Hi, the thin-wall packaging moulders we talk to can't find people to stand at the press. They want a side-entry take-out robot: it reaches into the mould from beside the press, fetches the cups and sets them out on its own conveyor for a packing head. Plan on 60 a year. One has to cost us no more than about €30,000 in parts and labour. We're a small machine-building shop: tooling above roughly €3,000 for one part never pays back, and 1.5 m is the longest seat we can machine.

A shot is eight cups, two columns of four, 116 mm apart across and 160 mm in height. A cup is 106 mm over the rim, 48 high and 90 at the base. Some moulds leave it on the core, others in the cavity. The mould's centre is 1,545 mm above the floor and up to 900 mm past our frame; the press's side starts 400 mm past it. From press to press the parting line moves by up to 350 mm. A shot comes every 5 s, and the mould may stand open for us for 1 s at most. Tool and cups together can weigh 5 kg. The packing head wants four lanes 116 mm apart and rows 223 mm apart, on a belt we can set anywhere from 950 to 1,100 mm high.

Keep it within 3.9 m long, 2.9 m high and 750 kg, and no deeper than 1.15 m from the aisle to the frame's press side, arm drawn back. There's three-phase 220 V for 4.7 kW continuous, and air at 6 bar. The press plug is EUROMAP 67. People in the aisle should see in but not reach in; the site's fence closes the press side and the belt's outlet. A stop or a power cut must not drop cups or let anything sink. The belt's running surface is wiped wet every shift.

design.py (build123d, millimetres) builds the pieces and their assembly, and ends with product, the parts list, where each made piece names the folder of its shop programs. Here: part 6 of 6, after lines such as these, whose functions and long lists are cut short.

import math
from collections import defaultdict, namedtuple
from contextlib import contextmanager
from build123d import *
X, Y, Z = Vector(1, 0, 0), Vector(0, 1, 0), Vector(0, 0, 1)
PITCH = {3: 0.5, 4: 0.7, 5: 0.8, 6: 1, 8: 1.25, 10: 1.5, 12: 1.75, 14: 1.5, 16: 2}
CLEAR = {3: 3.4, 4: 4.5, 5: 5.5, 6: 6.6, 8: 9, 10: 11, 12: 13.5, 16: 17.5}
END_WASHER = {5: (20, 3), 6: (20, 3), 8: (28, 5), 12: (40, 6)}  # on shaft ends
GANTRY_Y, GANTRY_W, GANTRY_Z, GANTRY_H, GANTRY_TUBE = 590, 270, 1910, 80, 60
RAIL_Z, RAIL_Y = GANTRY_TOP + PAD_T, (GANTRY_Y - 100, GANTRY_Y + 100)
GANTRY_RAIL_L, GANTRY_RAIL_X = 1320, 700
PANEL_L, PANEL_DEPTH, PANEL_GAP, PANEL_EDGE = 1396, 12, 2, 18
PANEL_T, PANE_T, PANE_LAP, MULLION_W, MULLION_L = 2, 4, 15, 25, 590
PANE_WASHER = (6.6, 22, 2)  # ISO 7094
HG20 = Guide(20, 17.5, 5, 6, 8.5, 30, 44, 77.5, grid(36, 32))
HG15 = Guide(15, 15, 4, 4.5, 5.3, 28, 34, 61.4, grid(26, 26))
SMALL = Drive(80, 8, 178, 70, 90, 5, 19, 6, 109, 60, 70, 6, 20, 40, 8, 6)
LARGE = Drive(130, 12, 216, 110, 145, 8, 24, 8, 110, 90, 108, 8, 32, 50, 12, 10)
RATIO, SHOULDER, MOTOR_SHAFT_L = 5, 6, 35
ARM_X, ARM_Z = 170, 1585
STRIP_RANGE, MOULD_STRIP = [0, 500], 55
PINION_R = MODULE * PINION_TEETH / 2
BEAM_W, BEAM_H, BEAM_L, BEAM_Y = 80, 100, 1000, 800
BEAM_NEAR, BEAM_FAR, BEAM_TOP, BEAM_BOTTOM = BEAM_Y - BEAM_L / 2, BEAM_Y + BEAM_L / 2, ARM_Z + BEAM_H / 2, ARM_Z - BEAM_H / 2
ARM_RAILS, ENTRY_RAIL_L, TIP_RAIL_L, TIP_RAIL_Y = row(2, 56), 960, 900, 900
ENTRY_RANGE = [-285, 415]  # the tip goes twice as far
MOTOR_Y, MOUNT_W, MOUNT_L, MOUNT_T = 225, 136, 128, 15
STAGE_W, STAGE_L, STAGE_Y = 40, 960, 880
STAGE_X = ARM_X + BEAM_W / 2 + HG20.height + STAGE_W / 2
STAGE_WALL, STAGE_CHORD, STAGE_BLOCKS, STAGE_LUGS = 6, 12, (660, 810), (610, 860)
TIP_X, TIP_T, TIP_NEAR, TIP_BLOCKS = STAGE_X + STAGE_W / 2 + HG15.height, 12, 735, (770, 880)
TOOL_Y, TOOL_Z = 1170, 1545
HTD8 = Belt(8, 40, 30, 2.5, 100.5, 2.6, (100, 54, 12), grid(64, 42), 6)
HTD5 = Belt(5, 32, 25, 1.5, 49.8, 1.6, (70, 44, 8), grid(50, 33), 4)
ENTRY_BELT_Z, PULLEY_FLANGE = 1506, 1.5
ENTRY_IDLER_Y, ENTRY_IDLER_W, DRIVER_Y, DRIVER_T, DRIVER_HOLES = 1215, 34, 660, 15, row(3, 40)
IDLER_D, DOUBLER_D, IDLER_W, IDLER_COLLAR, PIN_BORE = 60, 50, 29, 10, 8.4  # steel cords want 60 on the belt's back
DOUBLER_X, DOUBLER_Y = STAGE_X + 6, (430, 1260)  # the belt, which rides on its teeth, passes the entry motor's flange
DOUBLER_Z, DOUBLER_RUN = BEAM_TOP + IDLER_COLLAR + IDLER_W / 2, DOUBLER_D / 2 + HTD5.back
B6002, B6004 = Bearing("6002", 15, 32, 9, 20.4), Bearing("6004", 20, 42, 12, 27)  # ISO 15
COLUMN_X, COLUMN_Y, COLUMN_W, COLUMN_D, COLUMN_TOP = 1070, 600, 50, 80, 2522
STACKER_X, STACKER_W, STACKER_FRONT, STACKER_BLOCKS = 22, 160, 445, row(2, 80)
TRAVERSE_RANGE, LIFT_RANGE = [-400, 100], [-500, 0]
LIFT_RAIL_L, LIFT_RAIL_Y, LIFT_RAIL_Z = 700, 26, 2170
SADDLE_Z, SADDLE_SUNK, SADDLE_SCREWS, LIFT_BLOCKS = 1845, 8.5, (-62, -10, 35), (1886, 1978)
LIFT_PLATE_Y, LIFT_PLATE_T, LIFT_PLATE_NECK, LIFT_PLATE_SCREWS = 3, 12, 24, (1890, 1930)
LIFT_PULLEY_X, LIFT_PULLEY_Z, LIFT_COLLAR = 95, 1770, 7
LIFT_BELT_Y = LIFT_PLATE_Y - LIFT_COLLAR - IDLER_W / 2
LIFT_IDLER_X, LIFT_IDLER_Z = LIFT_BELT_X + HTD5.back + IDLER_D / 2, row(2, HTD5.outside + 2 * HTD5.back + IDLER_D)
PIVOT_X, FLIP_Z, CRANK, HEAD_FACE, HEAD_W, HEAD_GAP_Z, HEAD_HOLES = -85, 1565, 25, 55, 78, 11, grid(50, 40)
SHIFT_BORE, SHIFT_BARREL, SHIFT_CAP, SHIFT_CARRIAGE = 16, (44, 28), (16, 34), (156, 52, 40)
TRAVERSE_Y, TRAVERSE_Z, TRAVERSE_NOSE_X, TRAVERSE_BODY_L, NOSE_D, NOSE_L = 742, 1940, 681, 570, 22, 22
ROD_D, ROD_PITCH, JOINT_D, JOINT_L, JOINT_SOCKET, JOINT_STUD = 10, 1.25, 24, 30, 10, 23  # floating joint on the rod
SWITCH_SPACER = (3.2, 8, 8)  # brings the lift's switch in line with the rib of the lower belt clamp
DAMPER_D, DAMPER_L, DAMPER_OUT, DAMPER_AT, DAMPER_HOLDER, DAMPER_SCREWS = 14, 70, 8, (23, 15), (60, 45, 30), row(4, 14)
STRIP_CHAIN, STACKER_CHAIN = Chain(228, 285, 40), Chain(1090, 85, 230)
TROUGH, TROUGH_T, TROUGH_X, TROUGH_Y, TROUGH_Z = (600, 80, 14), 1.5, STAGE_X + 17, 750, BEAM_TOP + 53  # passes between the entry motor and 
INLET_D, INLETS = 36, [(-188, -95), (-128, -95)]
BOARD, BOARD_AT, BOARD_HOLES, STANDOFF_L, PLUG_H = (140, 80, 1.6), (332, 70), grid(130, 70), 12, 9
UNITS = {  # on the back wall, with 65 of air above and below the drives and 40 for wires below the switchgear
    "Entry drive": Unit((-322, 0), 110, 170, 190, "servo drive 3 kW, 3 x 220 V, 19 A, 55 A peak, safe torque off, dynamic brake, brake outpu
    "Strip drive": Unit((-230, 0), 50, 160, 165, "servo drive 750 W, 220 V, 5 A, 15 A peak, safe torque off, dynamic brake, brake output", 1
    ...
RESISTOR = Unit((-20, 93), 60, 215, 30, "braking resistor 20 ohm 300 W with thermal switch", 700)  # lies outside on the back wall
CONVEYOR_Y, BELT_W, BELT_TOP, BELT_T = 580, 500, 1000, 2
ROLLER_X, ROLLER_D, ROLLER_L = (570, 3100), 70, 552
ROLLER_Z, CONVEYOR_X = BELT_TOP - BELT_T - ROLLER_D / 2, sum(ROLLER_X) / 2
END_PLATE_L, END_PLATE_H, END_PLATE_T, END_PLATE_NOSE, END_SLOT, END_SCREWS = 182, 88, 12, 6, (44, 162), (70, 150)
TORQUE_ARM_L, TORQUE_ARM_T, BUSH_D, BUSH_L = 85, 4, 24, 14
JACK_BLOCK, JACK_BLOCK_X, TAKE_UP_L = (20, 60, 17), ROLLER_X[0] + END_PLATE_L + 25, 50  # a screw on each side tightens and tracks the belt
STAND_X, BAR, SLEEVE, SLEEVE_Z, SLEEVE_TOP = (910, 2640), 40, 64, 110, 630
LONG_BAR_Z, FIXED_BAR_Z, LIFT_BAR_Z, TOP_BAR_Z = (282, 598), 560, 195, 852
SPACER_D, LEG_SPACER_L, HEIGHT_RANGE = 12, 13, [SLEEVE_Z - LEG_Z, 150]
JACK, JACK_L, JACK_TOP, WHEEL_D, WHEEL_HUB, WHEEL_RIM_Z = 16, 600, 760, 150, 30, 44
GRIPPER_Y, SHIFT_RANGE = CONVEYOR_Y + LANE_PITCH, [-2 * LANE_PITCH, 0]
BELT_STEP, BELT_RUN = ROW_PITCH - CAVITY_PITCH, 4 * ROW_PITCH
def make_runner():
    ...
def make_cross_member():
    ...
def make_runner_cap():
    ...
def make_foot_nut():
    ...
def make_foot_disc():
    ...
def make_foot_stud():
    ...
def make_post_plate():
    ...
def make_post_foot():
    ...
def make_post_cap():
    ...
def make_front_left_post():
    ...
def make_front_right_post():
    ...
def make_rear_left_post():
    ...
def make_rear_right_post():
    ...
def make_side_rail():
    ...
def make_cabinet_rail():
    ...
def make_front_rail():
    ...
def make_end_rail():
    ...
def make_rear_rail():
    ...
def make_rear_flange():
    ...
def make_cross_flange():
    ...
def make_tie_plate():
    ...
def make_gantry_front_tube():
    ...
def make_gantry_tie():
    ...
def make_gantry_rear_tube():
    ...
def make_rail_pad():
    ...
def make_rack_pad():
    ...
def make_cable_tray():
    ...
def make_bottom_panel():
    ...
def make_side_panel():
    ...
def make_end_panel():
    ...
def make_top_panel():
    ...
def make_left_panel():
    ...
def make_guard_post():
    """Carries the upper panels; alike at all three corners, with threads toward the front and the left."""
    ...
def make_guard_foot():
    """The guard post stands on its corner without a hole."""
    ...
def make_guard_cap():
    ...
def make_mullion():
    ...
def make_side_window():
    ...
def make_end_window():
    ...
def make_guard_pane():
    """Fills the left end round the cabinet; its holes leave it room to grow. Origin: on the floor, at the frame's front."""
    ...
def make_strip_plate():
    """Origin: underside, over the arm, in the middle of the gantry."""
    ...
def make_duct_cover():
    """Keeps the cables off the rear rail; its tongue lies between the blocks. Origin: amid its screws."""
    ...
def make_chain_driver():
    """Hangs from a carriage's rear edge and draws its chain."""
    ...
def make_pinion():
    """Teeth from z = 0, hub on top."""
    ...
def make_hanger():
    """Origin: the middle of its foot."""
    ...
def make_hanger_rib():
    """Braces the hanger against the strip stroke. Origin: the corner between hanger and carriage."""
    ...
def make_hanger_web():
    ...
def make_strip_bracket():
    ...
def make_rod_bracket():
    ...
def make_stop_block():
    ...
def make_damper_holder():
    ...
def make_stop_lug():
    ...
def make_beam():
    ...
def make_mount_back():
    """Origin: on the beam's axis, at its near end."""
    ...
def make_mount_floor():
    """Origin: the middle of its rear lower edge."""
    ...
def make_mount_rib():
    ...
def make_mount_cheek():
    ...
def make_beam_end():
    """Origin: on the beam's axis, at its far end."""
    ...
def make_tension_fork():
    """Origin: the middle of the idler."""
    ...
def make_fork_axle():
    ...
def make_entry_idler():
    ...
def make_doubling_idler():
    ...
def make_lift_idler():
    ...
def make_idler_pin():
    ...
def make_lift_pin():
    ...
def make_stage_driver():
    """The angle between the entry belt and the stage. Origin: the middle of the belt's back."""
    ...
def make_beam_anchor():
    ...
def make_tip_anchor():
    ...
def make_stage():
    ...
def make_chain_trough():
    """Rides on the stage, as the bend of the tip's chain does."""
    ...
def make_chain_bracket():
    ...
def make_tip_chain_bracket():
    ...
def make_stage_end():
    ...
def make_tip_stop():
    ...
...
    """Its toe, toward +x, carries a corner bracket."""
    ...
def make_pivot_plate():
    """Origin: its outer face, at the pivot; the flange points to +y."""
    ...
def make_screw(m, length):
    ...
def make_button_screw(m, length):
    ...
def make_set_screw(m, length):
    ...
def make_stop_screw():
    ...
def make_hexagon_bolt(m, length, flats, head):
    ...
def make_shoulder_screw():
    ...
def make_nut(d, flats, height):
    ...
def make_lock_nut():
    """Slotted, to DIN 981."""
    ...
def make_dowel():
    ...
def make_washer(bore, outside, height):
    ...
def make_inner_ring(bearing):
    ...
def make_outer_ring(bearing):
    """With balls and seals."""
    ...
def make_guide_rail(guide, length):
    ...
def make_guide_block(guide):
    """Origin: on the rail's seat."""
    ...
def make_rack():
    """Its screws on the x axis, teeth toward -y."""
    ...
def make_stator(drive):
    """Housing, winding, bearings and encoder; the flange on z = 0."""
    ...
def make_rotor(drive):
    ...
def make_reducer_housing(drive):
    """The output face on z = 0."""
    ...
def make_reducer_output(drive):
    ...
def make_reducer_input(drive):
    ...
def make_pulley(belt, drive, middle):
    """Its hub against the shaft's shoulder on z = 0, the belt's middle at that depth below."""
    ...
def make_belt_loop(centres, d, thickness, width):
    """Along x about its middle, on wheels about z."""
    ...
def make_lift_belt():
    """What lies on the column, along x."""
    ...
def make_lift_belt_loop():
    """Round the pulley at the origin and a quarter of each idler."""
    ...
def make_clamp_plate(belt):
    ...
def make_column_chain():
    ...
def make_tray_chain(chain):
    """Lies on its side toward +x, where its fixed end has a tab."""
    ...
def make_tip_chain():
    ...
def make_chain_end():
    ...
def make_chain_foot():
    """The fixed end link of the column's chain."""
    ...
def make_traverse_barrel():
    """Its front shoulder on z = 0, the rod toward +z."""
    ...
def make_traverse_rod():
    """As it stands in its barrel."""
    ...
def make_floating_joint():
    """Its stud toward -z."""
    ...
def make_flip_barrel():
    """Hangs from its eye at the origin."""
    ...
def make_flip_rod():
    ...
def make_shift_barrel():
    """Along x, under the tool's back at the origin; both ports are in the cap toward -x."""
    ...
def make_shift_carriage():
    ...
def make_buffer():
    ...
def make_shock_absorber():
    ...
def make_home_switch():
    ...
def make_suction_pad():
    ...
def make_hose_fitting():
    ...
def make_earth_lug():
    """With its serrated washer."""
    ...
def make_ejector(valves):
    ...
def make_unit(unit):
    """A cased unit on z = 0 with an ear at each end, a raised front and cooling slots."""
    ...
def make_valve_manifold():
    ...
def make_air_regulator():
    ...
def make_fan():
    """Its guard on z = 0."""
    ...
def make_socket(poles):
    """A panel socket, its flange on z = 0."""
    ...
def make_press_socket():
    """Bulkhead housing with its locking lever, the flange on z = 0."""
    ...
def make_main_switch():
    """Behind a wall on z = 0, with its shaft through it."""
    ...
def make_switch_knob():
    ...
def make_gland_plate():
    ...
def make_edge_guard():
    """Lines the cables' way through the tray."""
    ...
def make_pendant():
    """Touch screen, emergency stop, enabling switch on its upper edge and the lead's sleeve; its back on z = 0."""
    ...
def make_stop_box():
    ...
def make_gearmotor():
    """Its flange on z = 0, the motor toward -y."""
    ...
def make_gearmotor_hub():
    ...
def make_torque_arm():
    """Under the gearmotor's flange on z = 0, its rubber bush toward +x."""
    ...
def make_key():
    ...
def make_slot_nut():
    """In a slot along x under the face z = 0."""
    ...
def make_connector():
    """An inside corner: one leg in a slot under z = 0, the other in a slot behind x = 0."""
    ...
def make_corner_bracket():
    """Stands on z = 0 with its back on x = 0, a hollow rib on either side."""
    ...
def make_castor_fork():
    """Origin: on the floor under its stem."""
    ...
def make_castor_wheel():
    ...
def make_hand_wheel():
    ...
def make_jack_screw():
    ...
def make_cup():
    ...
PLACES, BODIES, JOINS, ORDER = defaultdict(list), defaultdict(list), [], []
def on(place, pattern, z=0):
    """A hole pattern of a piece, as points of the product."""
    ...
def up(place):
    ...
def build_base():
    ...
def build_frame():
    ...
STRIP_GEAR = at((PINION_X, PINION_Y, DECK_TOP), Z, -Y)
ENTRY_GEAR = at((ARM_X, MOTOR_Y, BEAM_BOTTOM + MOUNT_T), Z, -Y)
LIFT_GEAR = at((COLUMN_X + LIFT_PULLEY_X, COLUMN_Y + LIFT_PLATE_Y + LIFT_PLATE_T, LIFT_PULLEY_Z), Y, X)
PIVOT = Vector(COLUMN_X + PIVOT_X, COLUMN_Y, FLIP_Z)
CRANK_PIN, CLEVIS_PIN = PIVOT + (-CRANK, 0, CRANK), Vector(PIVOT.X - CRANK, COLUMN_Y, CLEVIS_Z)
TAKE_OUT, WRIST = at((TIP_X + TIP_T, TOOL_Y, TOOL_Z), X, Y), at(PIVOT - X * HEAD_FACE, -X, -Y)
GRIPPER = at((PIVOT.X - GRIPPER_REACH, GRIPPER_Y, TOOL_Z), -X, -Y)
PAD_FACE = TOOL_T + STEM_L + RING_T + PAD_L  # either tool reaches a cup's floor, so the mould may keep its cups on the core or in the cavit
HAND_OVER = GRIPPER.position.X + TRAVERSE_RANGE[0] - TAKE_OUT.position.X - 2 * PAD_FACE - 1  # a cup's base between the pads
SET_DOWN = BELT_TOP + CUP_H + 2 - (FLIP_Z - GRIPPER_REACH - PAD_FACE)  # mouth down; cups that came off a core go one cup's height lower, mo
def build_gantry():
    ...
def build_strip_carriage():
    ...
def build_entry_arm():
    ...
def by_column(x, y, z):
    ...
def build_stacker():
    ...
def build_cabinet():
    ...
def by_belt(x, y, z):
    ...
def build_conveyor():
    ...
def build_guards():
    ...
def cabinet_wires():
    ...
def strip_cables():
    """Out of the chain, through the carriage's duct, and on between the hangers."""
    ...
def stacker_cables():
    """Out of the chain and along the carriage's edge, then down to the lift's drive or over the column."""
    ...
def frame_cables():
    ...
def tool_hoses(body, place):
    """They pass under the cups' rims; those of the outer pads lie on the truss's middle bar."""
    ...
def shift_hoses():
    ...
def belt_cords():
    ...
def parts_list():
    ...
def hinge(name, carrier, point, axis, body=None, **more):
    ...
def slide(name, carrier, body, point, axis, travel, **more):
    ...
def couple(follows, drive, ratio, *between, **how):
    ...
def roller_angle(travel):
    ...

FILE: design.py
def placed(name, piece):
    return [place * piece for place in PLACES[name]]


if __name__ == "__main__":
    for build in (build_base, build_frame, build_gantry, build_strip_carriage, build_entry_arm, build_stacker, build_cabinet, build_conveyor, build_guards):
        build()

    assembly = Compound(children=[
        *placed("Runner", make_runner()),  # Runner
        *placed("Cross member", make_cross_member()),  # Cross member
        *placed("Cross flange", make_cross_flange()),  # Cross flange
        *placed("Runner cap", make_runner_cap()),  # Runner cap
        *placed("Foot nut", make_foot_nut()),  # Foot nut
        *placed("Foot disc", make_foot_disc()),  # Foot disc
        *placed("Foot stud", make_foot_stud()),  # Foot stud
        *placed("Lock nut", make_lock_nut()),  # Lock nut
        *placed("Front left post", make_front_left_post()),  # Front left post
        *placed("Side rail", make_side_rail()),  # Side rail
        *placed("Cabinet rail", make_cabinet_rail()),  # Cabinet rail
        *placed("Rear left post", make_rear_left_post()),  # Rear left post
        *placed("Front rail", make_front_rail()),  # Front rail
        *placed("Front right post", make_front_right_post()),  # Front right post
        *placed("End rail", make_end_rail()),  # End rail
        *placed("Rear right post", make_rear_right_post()),  # Rear right post
        *placed("Cable tray", make_cable_tray()),  # Cable tray
        *placed("Post cap", make_post_cap()),  # Post cap
        *placed("Post foot", make_post_foot()),  # Post foot
        *placed("Gantry front tube", make_gantry_front_tube()),  # Gantry front tube
        *placed("Gantry tie", make_gantry_tie()),  # Gantry tie
        *placed("Gantry rear tube", make_gantry_rear_tube()),  # Gantry rear tube
        *placed("Rack pad", make_rack_pad()),  # Rack pad
        *placed("Rail pad", make_rail_pad()),  # Rail pad
        *placed("Post plate", make_post_plate()),  # Post plate
        *placed("Edge guard", make_edge_guard()),  # Edge guard
        *placed("Gantry rail", make_guide_rail(HG20, GANTRY_RAIL_L)),  # Gantry rail
        *placed("Block 20", make_guide_block(HG20)),  # Block 20
        *placed("Rack", make_rack()),  # Rack
        *placed("Stop block", make_stop_block()),  # Stop block
        *placed("Buffer", make_buffer()),  # Buffer
        *placed("Home switch", make_home_switch()),  # Home switch
        *placed("Strip switch", make_home_switch()),  # Strip switch
        *placed("Switch spacer", make_washer(*SWITCH_SPACER)),  # Switch spacer
        *placed("Traverse barrel", make_traverse_barrel()),  # Traverse barrel
        *placed("Traverse rod", make_traverse_rod()),  # Traverse rod
        *placed("Cylinder foot", make_cylinder_foot()),  # Cylinder foot
        *placed("Cylinder nut", make_nut(NOSE_D, 30, 8)),  # Cylinder nut
        *placed("Rod nut", make_nut(ROD_D, 16, 5)),  # Rod nut
        *placed("Floating joint", make_floating_joint()),  # Floating joint
        *placed("Rod bracket", make_rod_bracket()),  # Rod bracket
        *placed("Damper holder", make_damper_holder()),  # Damper holder
        *placed("Shock absorber", make_shock_absorber()),  # Shock absorber
        *placed("Damper nut", make_nut(DAMPER_D, 19, 5)),  # Damper nut
        *placed("Strip plate", make_strip_plate()),  # Strip plate
        *placed("Strip bracket", make_strip_bracket()),  # Strip bracket
        *placed("Duct cover", make_duct_cover()),  # Duct cover
        *placed("Reducer 80 housing", make_reducer_housing(SMALL)),  # Reducer 80 housing
        *placed("Reducer 80 output", make_reducer_output(SMALL)),  # Reducer 80 output
        *placed("Reducer 80 input", make_reducer_input(SMALL)),  # Reducer 80 input
        *placed("Strip stator", make_stator(SMALL)),  # Strip stator
        *placed("Strip rotor", make_rotor(SMALL)),  # Strip rotor
        *placed("Pinion", make_pinion()),  # Pinion
        *placed("End washer M8", make_washer(CLEAR[8], *END_WASHER[8])),  # End washer M8
        *placed("Beam", make_beam()),  # Beam
        *placed("Mount back", make_mount_back()),  # Mount back
        *placed("Mount floor", make_mount_floor()),  # Mount floor
        *placed("Mount rib", make_mount_rib()),  # Mount rib
        *placed("Mount cheek", make_mount_cheek()),  # Mount cheek
        *placed("Entry rail", make_guide_rail(HG20, ENTRY_RAIL_L)),  # Entry rail
        *placed("Hanger", make_hanger()),  # Hanger
        *placed("Hanger web", make_hanger_web()),  # Hanger web
        *placed("Hanger rib", make_hanger_rib()),  # Hanger rib
        *placed("Dowel", make_dowel()),  # Dowel
        *placed("Stage", make_stage()),  # Stage
        *placed("Stop lug", make_stop_lug()),  # Stop lug
        *placed("Stage driver", make_stage_driver()),  # Stage driver
        *placed("Tip rail", make_guide_rail(HG15, TIP_RAIL_L)),  # Tip rail
        *placed("Tip plate", make_tip_plate()),  # Tip plate
        *placed("Block 15", make_guide_block(HG15)),  # Block 15
        *placed("Tip anchor", make_tip_anchor()),  # Tip anchor
        *placed("Stage end", make_stage_end()),  # Stage end
        *placed("Tip stop", make_tip_stop()),  # Tip stop
        *placed("Idler pin", make_idler_pin()),  # Idler pin
        *placed("Doubling idler", make_doubling_idler()),  # Doubling idler
        *placed("Bearing 6002 inner ring", make_inner_ring(B6002)),  # Bearing 6002 inner ring
        *placed("Bearing 6002 outer ring", make_outer_ring(B6002)),  # Bearing 6002 outer ring
        *placed("Bearing spacer 15", make_washer(B6002.bore + 0.1, 19, IDLER_W - 2 * B6002.width)),  # Bearing spacer 15
        *placed("Heavy washer", make_washer(8.4, 21, 4)),  # Heavy washer
        *placed("Beam anchor", make_beam_anchor()),  # Beam anchor
        *placed("Doubling belt", make_belt_loop(DOUBLER_Y[1] - DOUBLER_Y[0], DOUBLER_D, HTD5.back, HTD5.width)),  # Doubling belt
        *placed("Clamp plate 5M", make_clamp_plate(HTD5)),  # Clamp plate 5M
        *placed("Chain bracket", make_chain_bracket()),  # Chain bracket
        *placed("Tip chain bracket", make_tip_chain_bracket()),  # Tip chain bracket
        *placed("Chain end", make_chain_end()),  # Chain end
        *placed("Trough post", make_washer(6.4, 16, TROUGH_Z - BEAM_TOP)),  # Trough post
        *placed("Chain trough", make_chain_trough()),  # Chain trough
        *placed("Tip chain", make_tip_chain()),  # Tip chain
        *placed("Beam end", make_beam_end()),  # Beam end
        *placed("Tension fork", make_tension_fork()),  # Tension fork
        *placed("Entry idler", make_entry_idler()),  # Entry idler
        *placed("Bearing 6004 inner ring", make_inner_ring(B6004)),  # Bearing 6004 inner ring
        *placed("Bearing 6004 outer ring", make_outer_ring(B6004)),  # Bearing 6004 outer ring
        *placed("Bearing spacer 20", make_washer(B6004.bore + 0.1, 25, ENTRY_IDLER_W - 2 * B6004.width)),  # Bearing spacer 20
        *placed("Shim", make_washer(B6004.bore + 0.1, 26, 1)),  # Shim
        *placed("Fork axle", make_fork_axle()),  # Fork axle
        *placed("Reducer 130 housing", make_reducer_housing(LARGE)),  # Reducer 130 housing
        *placed("Reducer 130 output", make_reducer_output(LARGE)),  # Reducer 130 output
        *placed("Reducer 130 input", make_reducer_input(LARGE)),  # Reducer 130 input
        *placed("Entry stator", make_stator(LARGE)),  # Entry stator
        *placed("Entry rotor", make_rotor(LARGE)),  # Entry rotor
        *placed("Entry pulley", make_pulley(HTD8, LARGE, BEAM_BOTTOM + MOUNT_T - SHOULDER - ENTRY_BELT_Z)),  # Entry pulley
        *placed("End washer M12", make_washer(CLEAR[12], *END_WASHER[12])),  # End washer M12
        *placed("Entry belt", make_belt_loop(ENTRY_IDLER_Y - MOTOR_Y, HTD8.outside, HTD8.back, HTD8.width)),  # Entry belt
        *placed("Clamp plate 8M", make_clamp_plate(HTD8)),  # Clamp plate 8M
        *placed("Tool frame", make_tool_frame()),  # Tool frame
        *placed("Pad stem", make_pad_stem()),  # Pad stem
        *placed("Hose fitting", make_hose_fitting()),  # Hose fitting
        *placed("Ring", make_ring()),  # Ring
        *placed("Suction pad", make_suction_pad()),  # Suction pad
        *placed("Ejector", make_ejector(1)),  # Ejector
        *placed("Strip chain", make_tray_chain(STRIP_CHAIN)),  # Strip chain
        *placed("Chain driver", make_chain_driver()),  # Chain driver
        *placed("Stacker plate", make_stacker_plate()),  # Stacker plate
        *placed("Apron", make_apron()),  # Apron
        *placed("Column", make_column()),  # Column
        *placed("Lift rail", make_guide_rail(HG20, LIFT_RAIL_L)),  # Lift rail
        *placed("Clevis", make_clevis()),  # Clevis
        *placed("Flip head", make_flip_head()),  # Flip head
        *placed("Flip shaft", make_flip_shaft()),  # Flip shaft
        *placed("Flip barrel", make_flip_barrel()),  # Flip barrel
        *placed("Flip rod", make_flip_rod()),  # Flip rod
        *placed("Shoulder screw", make_shoulder_screw()),  # Shoulder screw
        *placed("Front cheek", make_front_cheek()),  # Front cheek
        *placed("End washer M6", make_washer(CLEAR[6], *END_WASHER[6])),  # End washer M6
        *placed("Rear cheek", make_rear_cheek()),  # Rear cheek
        *placed("Stop bar", make_stop_bar()),  # Stop bar
        *placed("Stop screw", make_stop_screw()),  # Stop screw
        *placed("Stop nut", make_nut(8, 13, 4)),  # Stop nut
        *placed("Cover block", make_cover_block()),  # Cover block
        *placed("Column cap", make_column_cap()),  # Column cap
        *placed("Column cover", make_column_cover()),  # Column cover
        *placed("Clamp base", make_clamp_base()),  # Clamp base
        *placed("Tension base", make_tension_base()),  # Tension base
        *placed("Lift belt", make_lift_belt()),  # Lift belt
        *placed("Lift clamp", make_lift_clamp()),  # Lift clamp
        *placed("Saddle", make_saddle()),  # Saddle
        *placed("Saddle brace", make_saddle_brace()),  # Saddle brace
        *placed("Lift plate", make_lift_plate()),  # Lift plate
        *placed("Lift stator", make_stator(SMALL)),  # Lift stator
        *placed("Lift rotor", make_rotor(SMALL)),  # Lift rotor
        *placed("Lift pulley", make_pulley(HTD5, SMALL, LIFT_PLATE_Y + LIFT_PLATE_T - SHOULDER - LIFT_BELT_Y)),  # Lift pulley
        *placed("Lift idler", make_lift_idler()),  # Lift idler
        *placed("Lift pin", make_lift_pin()),  # Lift pin
        *placed("Lift belt loop", make_lift_belt_loop()),  # Lift belt loop
        *placed("Gusset", make_gusset()),  # Gusset
        *placed("Chain guide", make_chain_guide()),  # Chain guide
        *placed("Chain foot", make_chain_foot()),  # Chain foot
        *placed("Column chain", make_column_chain()),  # Column chain
        *placed("Stacker chain", make_tray_chain(STACKER_CHAIN)),  # Stacker chain
        *placed("Shift plate", make_shift_plate()),  # Shift plate
        *placed("Shift carriage", make_shift_carriage()),  # Shift carriage
        *placed("Shift barrel", make_shift_barrel()),  # Shift barrel
        *placed("Ejector block", make_ejector(5)),  # Ejector block
        *placed("Earth lug", make_earth_lug()),  # Earth lug
        *placed("Chassis", make_chassis()),  # Chassis
        *placed("Standoff", make_washer(3, 4.2, STANDOFF_L)),  # Standoff
        *placed("Interface board", make_interface_board()),  # Interface board
        *placed("Entry drive", make_unit(UNITS["Entry drive"])),  # Entry drive
        *placed("Strip drive", make_unit(UNITS["Strip drive"])),  # Strip drive
        *placed("Lift drive", make_unit(UNITS["Lift drive"])),  # Lift drive
        *placed("Inverter", make_unit(UNITS["Inverter"])),  # Inverter
        *placed("Power supply", make_unit(UNITS["Power supply"])),  # Power supply
        *placed("Controller", make_unit(UNITS["Controller"])),  # Controller
        *placed("Braking resistor", make_unit(RESISTOR)),  # Braking resistor
        *placed("Breaker", make_unit(UNITS["Breaker"])),  # Breaker
        *placed("Mains filter", make_unit(UNITS["Mains filter"])),  # Mains filter
        *placed("Contactor", make_unit(UNITS["Contactor"])),  # Contactor

        *placed("Fuse block", make_unit(UNITS["Fuse block"])),  # Fuse block
        *placed("Safety relay", make_unit(UNITS["Safety relay"])),  # Safety relay
        *placed("Press relay", make_unit(UNITS["Press relay"])),  # Press relay
        *placed("Terminal block", make_unit(UNITS["Terminal block"])),  # Terminal block
        *placed("Valve manifold", make_valve_manifold()),  # Valve manifold
        *placed("Air regulator", make_air_regulator()),  # Air regulator
        *placed("Fan", make_fan()),  # Fan
        *placed("Mains socket", make_socket(4)),  # Mains socket
        *placed("Fence socket", make_socket(8)),  # Fence socket
        *placed("Pendant socket", make_socket(20)),  # Pendant socket
        *placed("Main switch", make_main_switch()),  # Main switch
        *placed("Switch knob", make_switch_knob()),  # Switch knob
        *placed("Press socket", make_press_socket()),  # Press socket
        *placed("Socket nut", make_nut(INLET_D, 43, 5)),  # Socket nut
        *placed("Gland plate", make_gland_plate()),  # Gland plate
        *placed("Hood", make_hood()),  # Hood
        *placed("Cradle", make_cradle()),  # Cradle
        *placed("Earth nut", make_nut(4, 7, 3.2)),  # Earth nut
        *placed("Pendant", make_pendant()),  # Pendant
        *placed("Outer leg", make_outer_leg()),  # Outer leg
        *placed("Long bar", make_long_bar()),  # Long bar
        *placed("Connector", make_connector()),  # Connector
        *placed("Corner bracket", make_corner_bracket()),  # Corner bracket
        *placed("Fixed bar", make_fixed_bar()),  # Fixed bar
        *placed("Lifting bar", make_lifting_bar()),  # Lifting bar
        *placed("Leg spacer", make_washer(8.4, SPACER_D, LEG_SPACER_L)),  # Leg spacer
        *placed("Inner leg", make_inner_leg()),  # Inner leg
        *placed("Jack screw", make_jack_screw()),  # Jack screw
        *placed("Jack nut", make_nut(JACK, 24, 8)),  # Jack nut
        *placed("Thrust washer", make_washer(JACK + 0.2, 32, 3)),  # Thrust washer
        *placed("Hand wheel", make_hand_wheel()),  # Hand wheel
        *placed("Top bar", make_top_bar()),  # Top bar
        *placed("Slot nut", make_slot_nut()),  # Slot nut
        *placed("Pivot plate", make_pivot_plate()),  # Pivot plate
        *placed("Leg foot", make_leg_foot()),  # Leg foot
        *placed("Castor fork", make_castor_fork()),  # Castor fork
        *placed("Castor wheel", make_castor_wheel()),  # Castor wheel
        *placed("Slider bed", make_slider_bed()),  # Slider bed
        *placed("Conveyor rail", make_conveyor_rail()),  # Conveyor rail
        *placed("Roller tube", make_roller_tube()),  # Roller tube
        *placed("Drive stub", make_drive_stub()),  # Drive stub
        *placed("Roller stub", make_roller_stub()),  # Roller stub
        *placed("Drive plate", make_drive_plate()),  # Drive plate
        *placed("Gearmotor", make_gearmotor()),  # Gearmotor
        *placed("Gearmotor hub", make_gearmotor_hub()),  # Gearmotor hub
        *placed("Torque arm", make_torque_arm()),  # Torque arm
        *placed("Hub spacer", make_washer(B6002.bore + 0.1, 19, END_PLATE_T + BUSH_L - B6002.width)),  # Hub spacer
        *placed("Jack block", make_jack_block()),  # Jack block
        *placed("Take-up screw", make_hexagon_bolt(6, TAKE_UP_L, 10, 4)),  # Take-up screw
        *placed("Take-up nut", make_nut(6, 10, 5.2)),  # Take-up nut
        *placed("Stop box", make_stop_box()),  # Stop box
        *placed("End plate", make_end_plate()),  # End plate
        *placed("Key", make_key()),  # Key
        *placed("End washer M5", make_washer(CLEAR[5], *END_WASHER[5])),  # End washer M5
        *placed("Conveyor belt", make_belt_loop(ROLLER_X[1] - ROLLER_X[0], ROLLER_D, BELT_T, BELT_W)),  # Conveyor belt
        *placed("Cup", make_cup()),  # Cup
        *placed("Rear rail", make_rear_rail()),  # Rear rail
        *placed("Rear flange", make_rear_flange()),  # Rear flange
        *placed("Tie plate", make_tie_plate()),  # Tie plate
        *placed("Panel spacer", make_washer(6.4, 16, PANEL_DEPTH - PANEL_T)),  # Panel spacer
        *placed("Bottom panel", make_bottom_panel()),  # Bottom panel
        *placed("Side panel", make_side_panel()),  # Side panel
        *placed("Mullion", make_mullion()),  # Mullion
        *placed("Side window", make_side_window()),  # Side window
        *placed("End panel", make_end_panel()),  # End panel
        *placed("End window", make_end_window()),  # End window
        *placed("Guard pane", make_guard_pane()),  # Guard pane
        *placed("Guard post", make_guard_post()),  # Guard post
        *placed("Guard foot", make_guard_foot()),  # Guard foot
        *placed("Guard cap", make_guard_cap()),  # Guard cap
        *placed("Top panel", make_top_panel()),  # Top panel
        *placed("Left panel", make_left_panel()),  # Left panel
        *placed("Pane washer", make_washer(*PANE_WASHER)),  # Pane washer
        *placed("Bright screw M6x12", make_button_screw(6, 12)),  # Bright screw M6x12
        *placed("Bright screw M6x20", make_button_screw(6, 20)),  # Bright screw M6x20
        *placed("Bright screw M6x25", make_button_screw(6, 25)),  # Bright screw M6x25
        *placed("Button screw M4x6", make_button_screw(4, 6)),  # Button screw M4x6
        *placed("Button screw M4x8", make_button_screw(4, 8)),  # Button screw M4x8
        *placed("Button screw M4x10", make_button_screw(4, 10)),  # Button screw M4x10
        *placed("Button screw M6x10", make_button_screw(6, 10)),  # Button screw M6x10
        *placed("Button screw M6x12", make_button_screw(6, 12)),  # Button screw M6x12
        *placed("Button screw M6x16", make_button_screw(6, 16)),  # Button screw M6x16
        *placed("Button screw M6x20", make_button_screw(6, 20)),  # Button screw M6x20
        *placed("Button screw M8x16", make_button_screw(8, 16)),  # Button screw M8x16
        *placed("Screw M3x8", make_screw(3, 8)),  # Screw M3x8
        *placed("Screw M3x12", make_screw(3, 12)),  # Screw M3x12
        *placed("Screw M3x20", make_screw(3, 20)),  # Screw M3x20
        *placed("Screw M4x6", make_screw(4, 6)),  # Screw M4x6
        *placed("Screw M4x8", make_screw(4, 8)),  # Screw M4x8
        *placed("Screw M4x10", make_screw(4, 10)),  # Screw M4x10
        *placed("Screw M4x12", make_screw(4, 12)),  # Screw M4x12
        *placed("Screw M4x16", make_screw(4, 16)),  # Screw M4x16
        *placed("Screw M4x25", make_screw(4, 25)),  # Screw M4x25
        *placed("Screw M5x12", make_screw(5, 12)),  # Screw M5x12
        *placed("Screw M5x16", make_screw(5, 16)),  # Screw M5x16
        *placed("Screw M5x20", make_screw(5, 20)),  # Screw M5x20
        *placed("Screw M5x25", make_screw(5, 25)),  # Screw M5x25
        *placed("Screw M5x35", make_screw(5, 35)),  # Screw M5x35
        *placed("Screw M5x40", make_screw(5, 40)),  # Screw M5x40
        *placed("Screw M6x10", make_screw(6, 10)),  # Screw M6x10
        *placed("Screw M6x12", make_screw(6, 12)),  # Screw M6x12
        *placed("Screw M6x16", make_screw(6, 16)),  # Screw M6x16
        *placed("Screw M6x20", make_screw(6, 20)),  # Screw M6x20
        *placed("Screw M6x25", make_screw(6, 25)),  # Screw M6x25
        *placed("Screw M6x30", make_screw(6, 30)),  # Screw M6x30
        *placed("Screw M6x35", make_screw(6, 35)),  # Screw M6x35
        *placed("Screw M6x50", make_screw(6, 50)),  # Screw M6x50
        *placed("Screw M6x65", make_screw(6, 65)),  # Screw M6x65
        *placed("Screw M8x20", make_screw(8, 20)),  # Screw M8x20
        *placed("Screw M8x25", make_screw(8, 25)),  # Screw M8x25
        *placed("Screw M8x30", make_screw(8, 30)),  # Screw M8x30
        *placed("Screw M8x45", make_screw(8, 45)),  # Screw M8x45
        *placed("Screw M8x55", make_screw(8, 55)),  # Screw M8x55
        *placed("Screw M8x60", make_screw(8, 60)),  # Screw M8x60
        *placed("Screw M10x25", make_screw(10, 25)),  # Screw M10x25
        *placed("Screw M12x25", make_screw(12, 25)),  # Screw M12x25
        *placed("Set screw M6x8", make_set_screw(6, 8)),  # Set screw M6x8
        *placed("Set screw M6x10", make_set_screw(6, 10)),  # Set screw M6x10
        *placed("Set screw M8x20", make_set_screw(8, 20)),  # Set screw M8x20
    ])

    product = {
        "name": "Side-entry injection moulding robot with stacker and conveyor",
        "yearly": 60,
        "pieces": parts_list(),
        "bodies": dict(BODIES),
        "joins": JOINS,
        "joints": [
            slide("strip", "frame", "strip", (ARM_X, GANTRY_Y, RAIL_Z), X, STRIP_RANGE),
            slide("entry", "strip", "stage", (ARM_X + BEAM_W / 2, sum(STAGE_BLOCKS) / 2, ARM_Z), Y, ENTRY_RANGE),
            slide("tip", "stage", "tip", (STAGE_X + STAGE_W / 2, sum(TIP_BLOCKS) / 2, ARM_Z), Y, ENTRY_RANGE),
            # Both carriages share the rails: the controller keeps them apart. It lowers the column only when the gripper is flipped,
            # and no further than it has been taught for the belt's height; the stroke's last part serves a crate in the conveyor's place.
            slide("traverse", "frame", "stacker", (COLUMN_X + STACKER_X, GANTRY_Y, RAIL_Z), X, TRAVERSE_RANGE),
            slide("lift", "stacker", "column", by_column(COLUMN_W / 2, LIFT_RAIL_Y, sum(LIFT_BLOCKS) / 2), Z, LIFT_RANGE, after={"flip": 90}),
            hinge("flip", "column", PIVOT, -Y, "gripper", range=[0, 90]),
            slide("side shift", "gripper", "side shift", (GRIPPER.position.X + SHIFT_BORE, COLUMN_Y, TOOL_Z), Y, SHIFT_RANGE),
            hinge("flip barrel", "column", CLEVIS_PIN, Y, range=[-1, 4]),
            slide("flip rod", "flip barrel", "flip rod", CLEVIS_PIN - Z * 130, -Z, [0, 2 * CRANK]),
            *[hinge(f"{axis} {part}", body, (gear * Pos(0, 0, z)).position, up(gear))
              for axis, body, gear in (("strip", "strip", STRIP_GEAR), ("entry", "strip", ENTRY_GEAR), ("lift", "stacker", LIFT_GEAR)) for part, z in (("wheel", 5), ("rotor", 80))],
            hinge("entry idler", "strip", (ARM_X, ENTRY_IDLER_Y, ENTRY_BELT_Z), Z),
            *[hinge(f"{end} doubler", "stage", (DOUBLER_X, y, DOUBLER_Z), Z) for end, y in zip(("near", "far"), DOUBLER_Y)],
            *[hinge(f"{end} idler", "stacker", by_column(LIFT_IDLER_X, LIFT_BELT_Y, LIFT_PULLEY_Z + z), Y) for end, z in zip(("lower", "upper"), LIFT_IDLER_Z)],
            slide("belt height", "frame", "bed", by_belt(STAND_X[1], 0, FIXED_BAR_Z), Z, HEIGHT_RANGE),
            *[hinge(f"hand wheel {k + 1}", "frame", by_belt(x, 0, FIXED_BAR_Z + BAR), Z, lifts_off=True) for k, x in enumerate(STAND_X)],
            hinge("conveyor", "bed", by_belt(ROLLER_X[0], 0, ROLLER_Z), Y, "drive roller"),
            hinge("tail roller", "bed", by_belt(ROLLER_X[1], 0, ROLLER_Z), Y),
        ],
        "loops": [{"between": ["flip rod", "gripper"], "at": tuple(CRANK_PIN), "axis": tuple(Y)}],
        "couples": [
            couple("strip wheel", "strip", math.degrees(1 / PINION_R), "Pinion-1", "Rack-1"),
            couple("strip rotor", "strip wheel", RATIO, "Reducer 80 input-1", "Reducer 80 output-1", unit=True),
            couple("entry wheel", "entry", 360 / (HTD8.teeth * HTD8.pitch), cable=True),
            couple("entry rotor", "entry wheel", RATIO, "Reducer 130 input-1", "Reducer 130 output-1", unit=True),
            couple("entry idler", "entry wheel", None, "Entry idler-1", "Entry pulley-1", belt="Entry belt-1"),
            couple("tip", "entry", 1, cable=True),
            couple("near doubler", "tip", math.degrees(2 / DOUBLER_D), cable=True),
            couple("far doubler", "near doubler", None, "Doubling idler-2", "Doubling idler-1", belt="Doubling belt-1"),
            couple("lift wheel", "lift", -360 / (HTD5.teeth * HTD5.pitch), cable=True),
            couple("lift rotor", "lift wheel", RATIO, "Reducer 80 input-2", "Reducer 80 output-2", unit=True),
            couple("lower idler", "lift", math.degrees(2 / IDLER_D), "Lift idler-1", "Lift belt-1", friction=True),
            couple("upper idler", "lift", math.degrees(2 / IDLER_D), "Lift idler-2", "Lift belt-1", friction=True),
            couple("tail roller", "conveyor", None, "Roller tube-2", "Roller tube-1", belt="Conveyor belt-1"),
            *[couple(f"hand wheel {k}", "belt height", -360 / PITCH[JACK], f"Hand wheel-{k}", f"Jack screw-{k}") for k in (1, 2)],
        ],
        "stops": [*[{"joint": "traverse", "at": end, "between": ["Rod bracket-1", f"Shock absorber-{k}"]} for k, end in enumerate(TRAVERSE_RANGE, 1)],
                  *[{"joint": "flip", "at": end, "between": ["Flip head-1", f"Stop screw-{k}"]} for k, end in enumerate((0, 90), 1)],
                  {"joint": "belt height", "at": HEIGHT_RANGE[0], "between": ["Inner leg-1", "Leg foot-1"]},
                  {"joint": "belt height", "at": HEIGHT_RANGE[1], "between": ["Leg spacer-1", "Outer leg-1"]}],
        "drives": [  # motor torque x 5 x 0.95 over the pitch radius; cylinders at 5 and 6 bar
            {"joint": "strip", "by": ["Strip stator-1", "Strip rotor-1"], "rated": 400, "peak": 1200, "speed": 1700, "brake": True},
            {"joint": "entry", "by": ["Entry stator-1", "Entry rotor-1"], "rated": 900, "peak": 2700, "speed": 3750, "brake": True},
            {"joint": "lift", "by": ["Lift stator-1", "Lift rotor-1"], "rated": 440, "peak": 1330, "speed": 1600, "brake": True},
            {"joint": "traverse", "by": ["Traverse barrel-1", "Traverse rod-1"], "rated": 205, "peak": 245, "speed": 1000},
            {"joint": "flip", "by": ["Flip barrel-1", "Flip rod-1"], "rated": 13, "peak": 15.8, "speed": 225},
            {"joint": "side shift", "by": ["Shift carriage-1", "Shift barrel-1"], "rated": 100, "peak": 120, "speed": 500},
            {"joint": "conveyor", "by": ["Gearmotor-1", "Gearmotor hub-1"], "rated": 14, "peak": 18, "speed": 560},
        ],
        "tools": [{"on": "Tool frame-1", "at": tuple(on(TAKE_OUT, [(0, 0)], PAD_FACE)[0]), "payload_kg": 5},
                  {"on": "Tool frame-2", "at": tuple(on(GRIPPER, [(0, 0)], PAD_FACE)[0]), "payload_kg": 5}],
        # 3 x 220 V, 20 A: mains socket > main switch > terminal block > breaker > filter > contactor > entry drive, and through the fuse block
        # the strip and lift drives and the inverter. Chassis, hood and frame each have an earth screw; each motor is earthed by a core of its power cable.
        # 24 V, 10 A: power supply, fed from the filter through the fuse block > controller, pendant, both safety relays, brakes, fan, interface board (fused at 3 A).
        # Entry servo (19 A, 55 A peak) and its brake: entry drive, 10 mm power and 6 mm encoder cable through the strip chain; it brakes into the resistor.
        # Strip servo (5 A, 15 A peak) and its brake: strip drive, 7 mm power and 6 mm encoder cable through the strip chain.
        # Lift servo (5 A, 15 A peak) and its brake: lift drive, 8 mm power and 6 mm encoder cable through the stacker chain.
        # Conveyor motor: inverter, 7 mm cable down the rear left post. Valves: board outputs, 6 mm cable.
        # Three home and two overtravel switches (3 mm cables), the take-out tool's vacuum switch (5 mm) and the traverse's reed switches (4 mm): board inputs.
        # Press socket, EUROMAP 67: the cycle's signals on the board, which feeds the press's contacts with 24 V (ZA9, ZC9, fused at 1 A).
        # Press relay, two channels each: the press's emergency stop (ZA1-ZC1, ZA2-ZC2), its gates (ZA3-ZC3, ZA4-ZC4), the site's fence (fence socket),
        # and the pendant's enabling switch, which bridges gates and fence for teaching at low speed.
        # Safety relay, two channels: the stop buttons of pendant and conveyor in series with the press relay's contacts.
        # The buttons' other two contacts stop the press (A1-C1, A2-C2).
        # Stop category 1: the instant contacts drop the board's enable and make each drive brake at peak torque (entry, loaded: 0.1 s, 180 mm; strip: 0.13 s, 110 mm).
        # After 0.3 s the delayed contacts drop the contactor, the drives' torque and all three spring brakes. If the mains fail, dynamic and spring brakes act at once.
        # The drives hold each axis within its range by its absolute encoder, so the buffers are met only at jogging speed, unless an axis runs away: the end stops for that are still to be worked out.
        # The gripper's ejector block takes 24 V and the controller's serial line by its 5 mm cable, and sends back its vacuum switches and the reed switches of flip and side shift.
        # Air, 6 bar: regulator > manifold > traverse, flip, the take-out tool's ejector > pads, and the gripper's ejector block > each pair of pads, and the side shift.
        # Without current the 5/3 valves shut and trapped air holds the cylinders, though the flip may creep until it has its rod lock,
        # while the ejectors' valves stay open and the tools keep their cups; a tool lets go only while its coil is fed.
        "cables": [*cabinet_wires(), *strip_cables(), *stacker_cables(), *frame_cables(), *tool_hoses("tip", TAKE_OUT), *tool_hoses("side shift", GRIPPER), *shift_hoses(), *belt_cords()],
        "order": ORDER,
        "stands": False,
        "mounted": [copy for copy in BODIES["frame"] if copy.startswith("Foot disc")],  # on the floor anchors
        "show": [
            {"move": {"entry": ENTRY_RANGE[1]}, "seconds": 0.5},
            {"move": {"strip": MOULD_STRIP}, "seconds": 0.25},
            {"move": {"strip": 0}, "seconds": 0.25},
            {"move": {"entry": (GRIPPER_Y - TOOL_Y) / 2}, "seconds": 0.5},
            {"move": {"traverse": TRAVERSE_RANGE[0]}, "seconds": 0.7},
            {"move": {"strip": HAND_OVER}, "seconds": 0.2},
            {"move": {"strip": 0, "traverse": TRAVERSE_RANGE[1]}, "seconds": 0.8},
            {"move": {"flip": 90, "side shift": SHIFT_RANGE[0], "entry": 0}, "seconds": 0.7},
            {"move": {"lift": SET_DOWN}, "seconds": 0.4},
            {"move": {"conveyor": roller_angle(3 * BELT_STEP)}, "seconds": 0.8},
            {"move": {"lift": 0}, "seconds": 0.4},
            {"move": {"flip": 0, "side shift": 0, "conveyor": roller_angle(3 * BELT_STEP + BELT_RUN)}, "seconds": 2.6, "steady": True},
        ],
        "spec": {"grams": 708000, "volts": 220, "watts": 4700},
    }
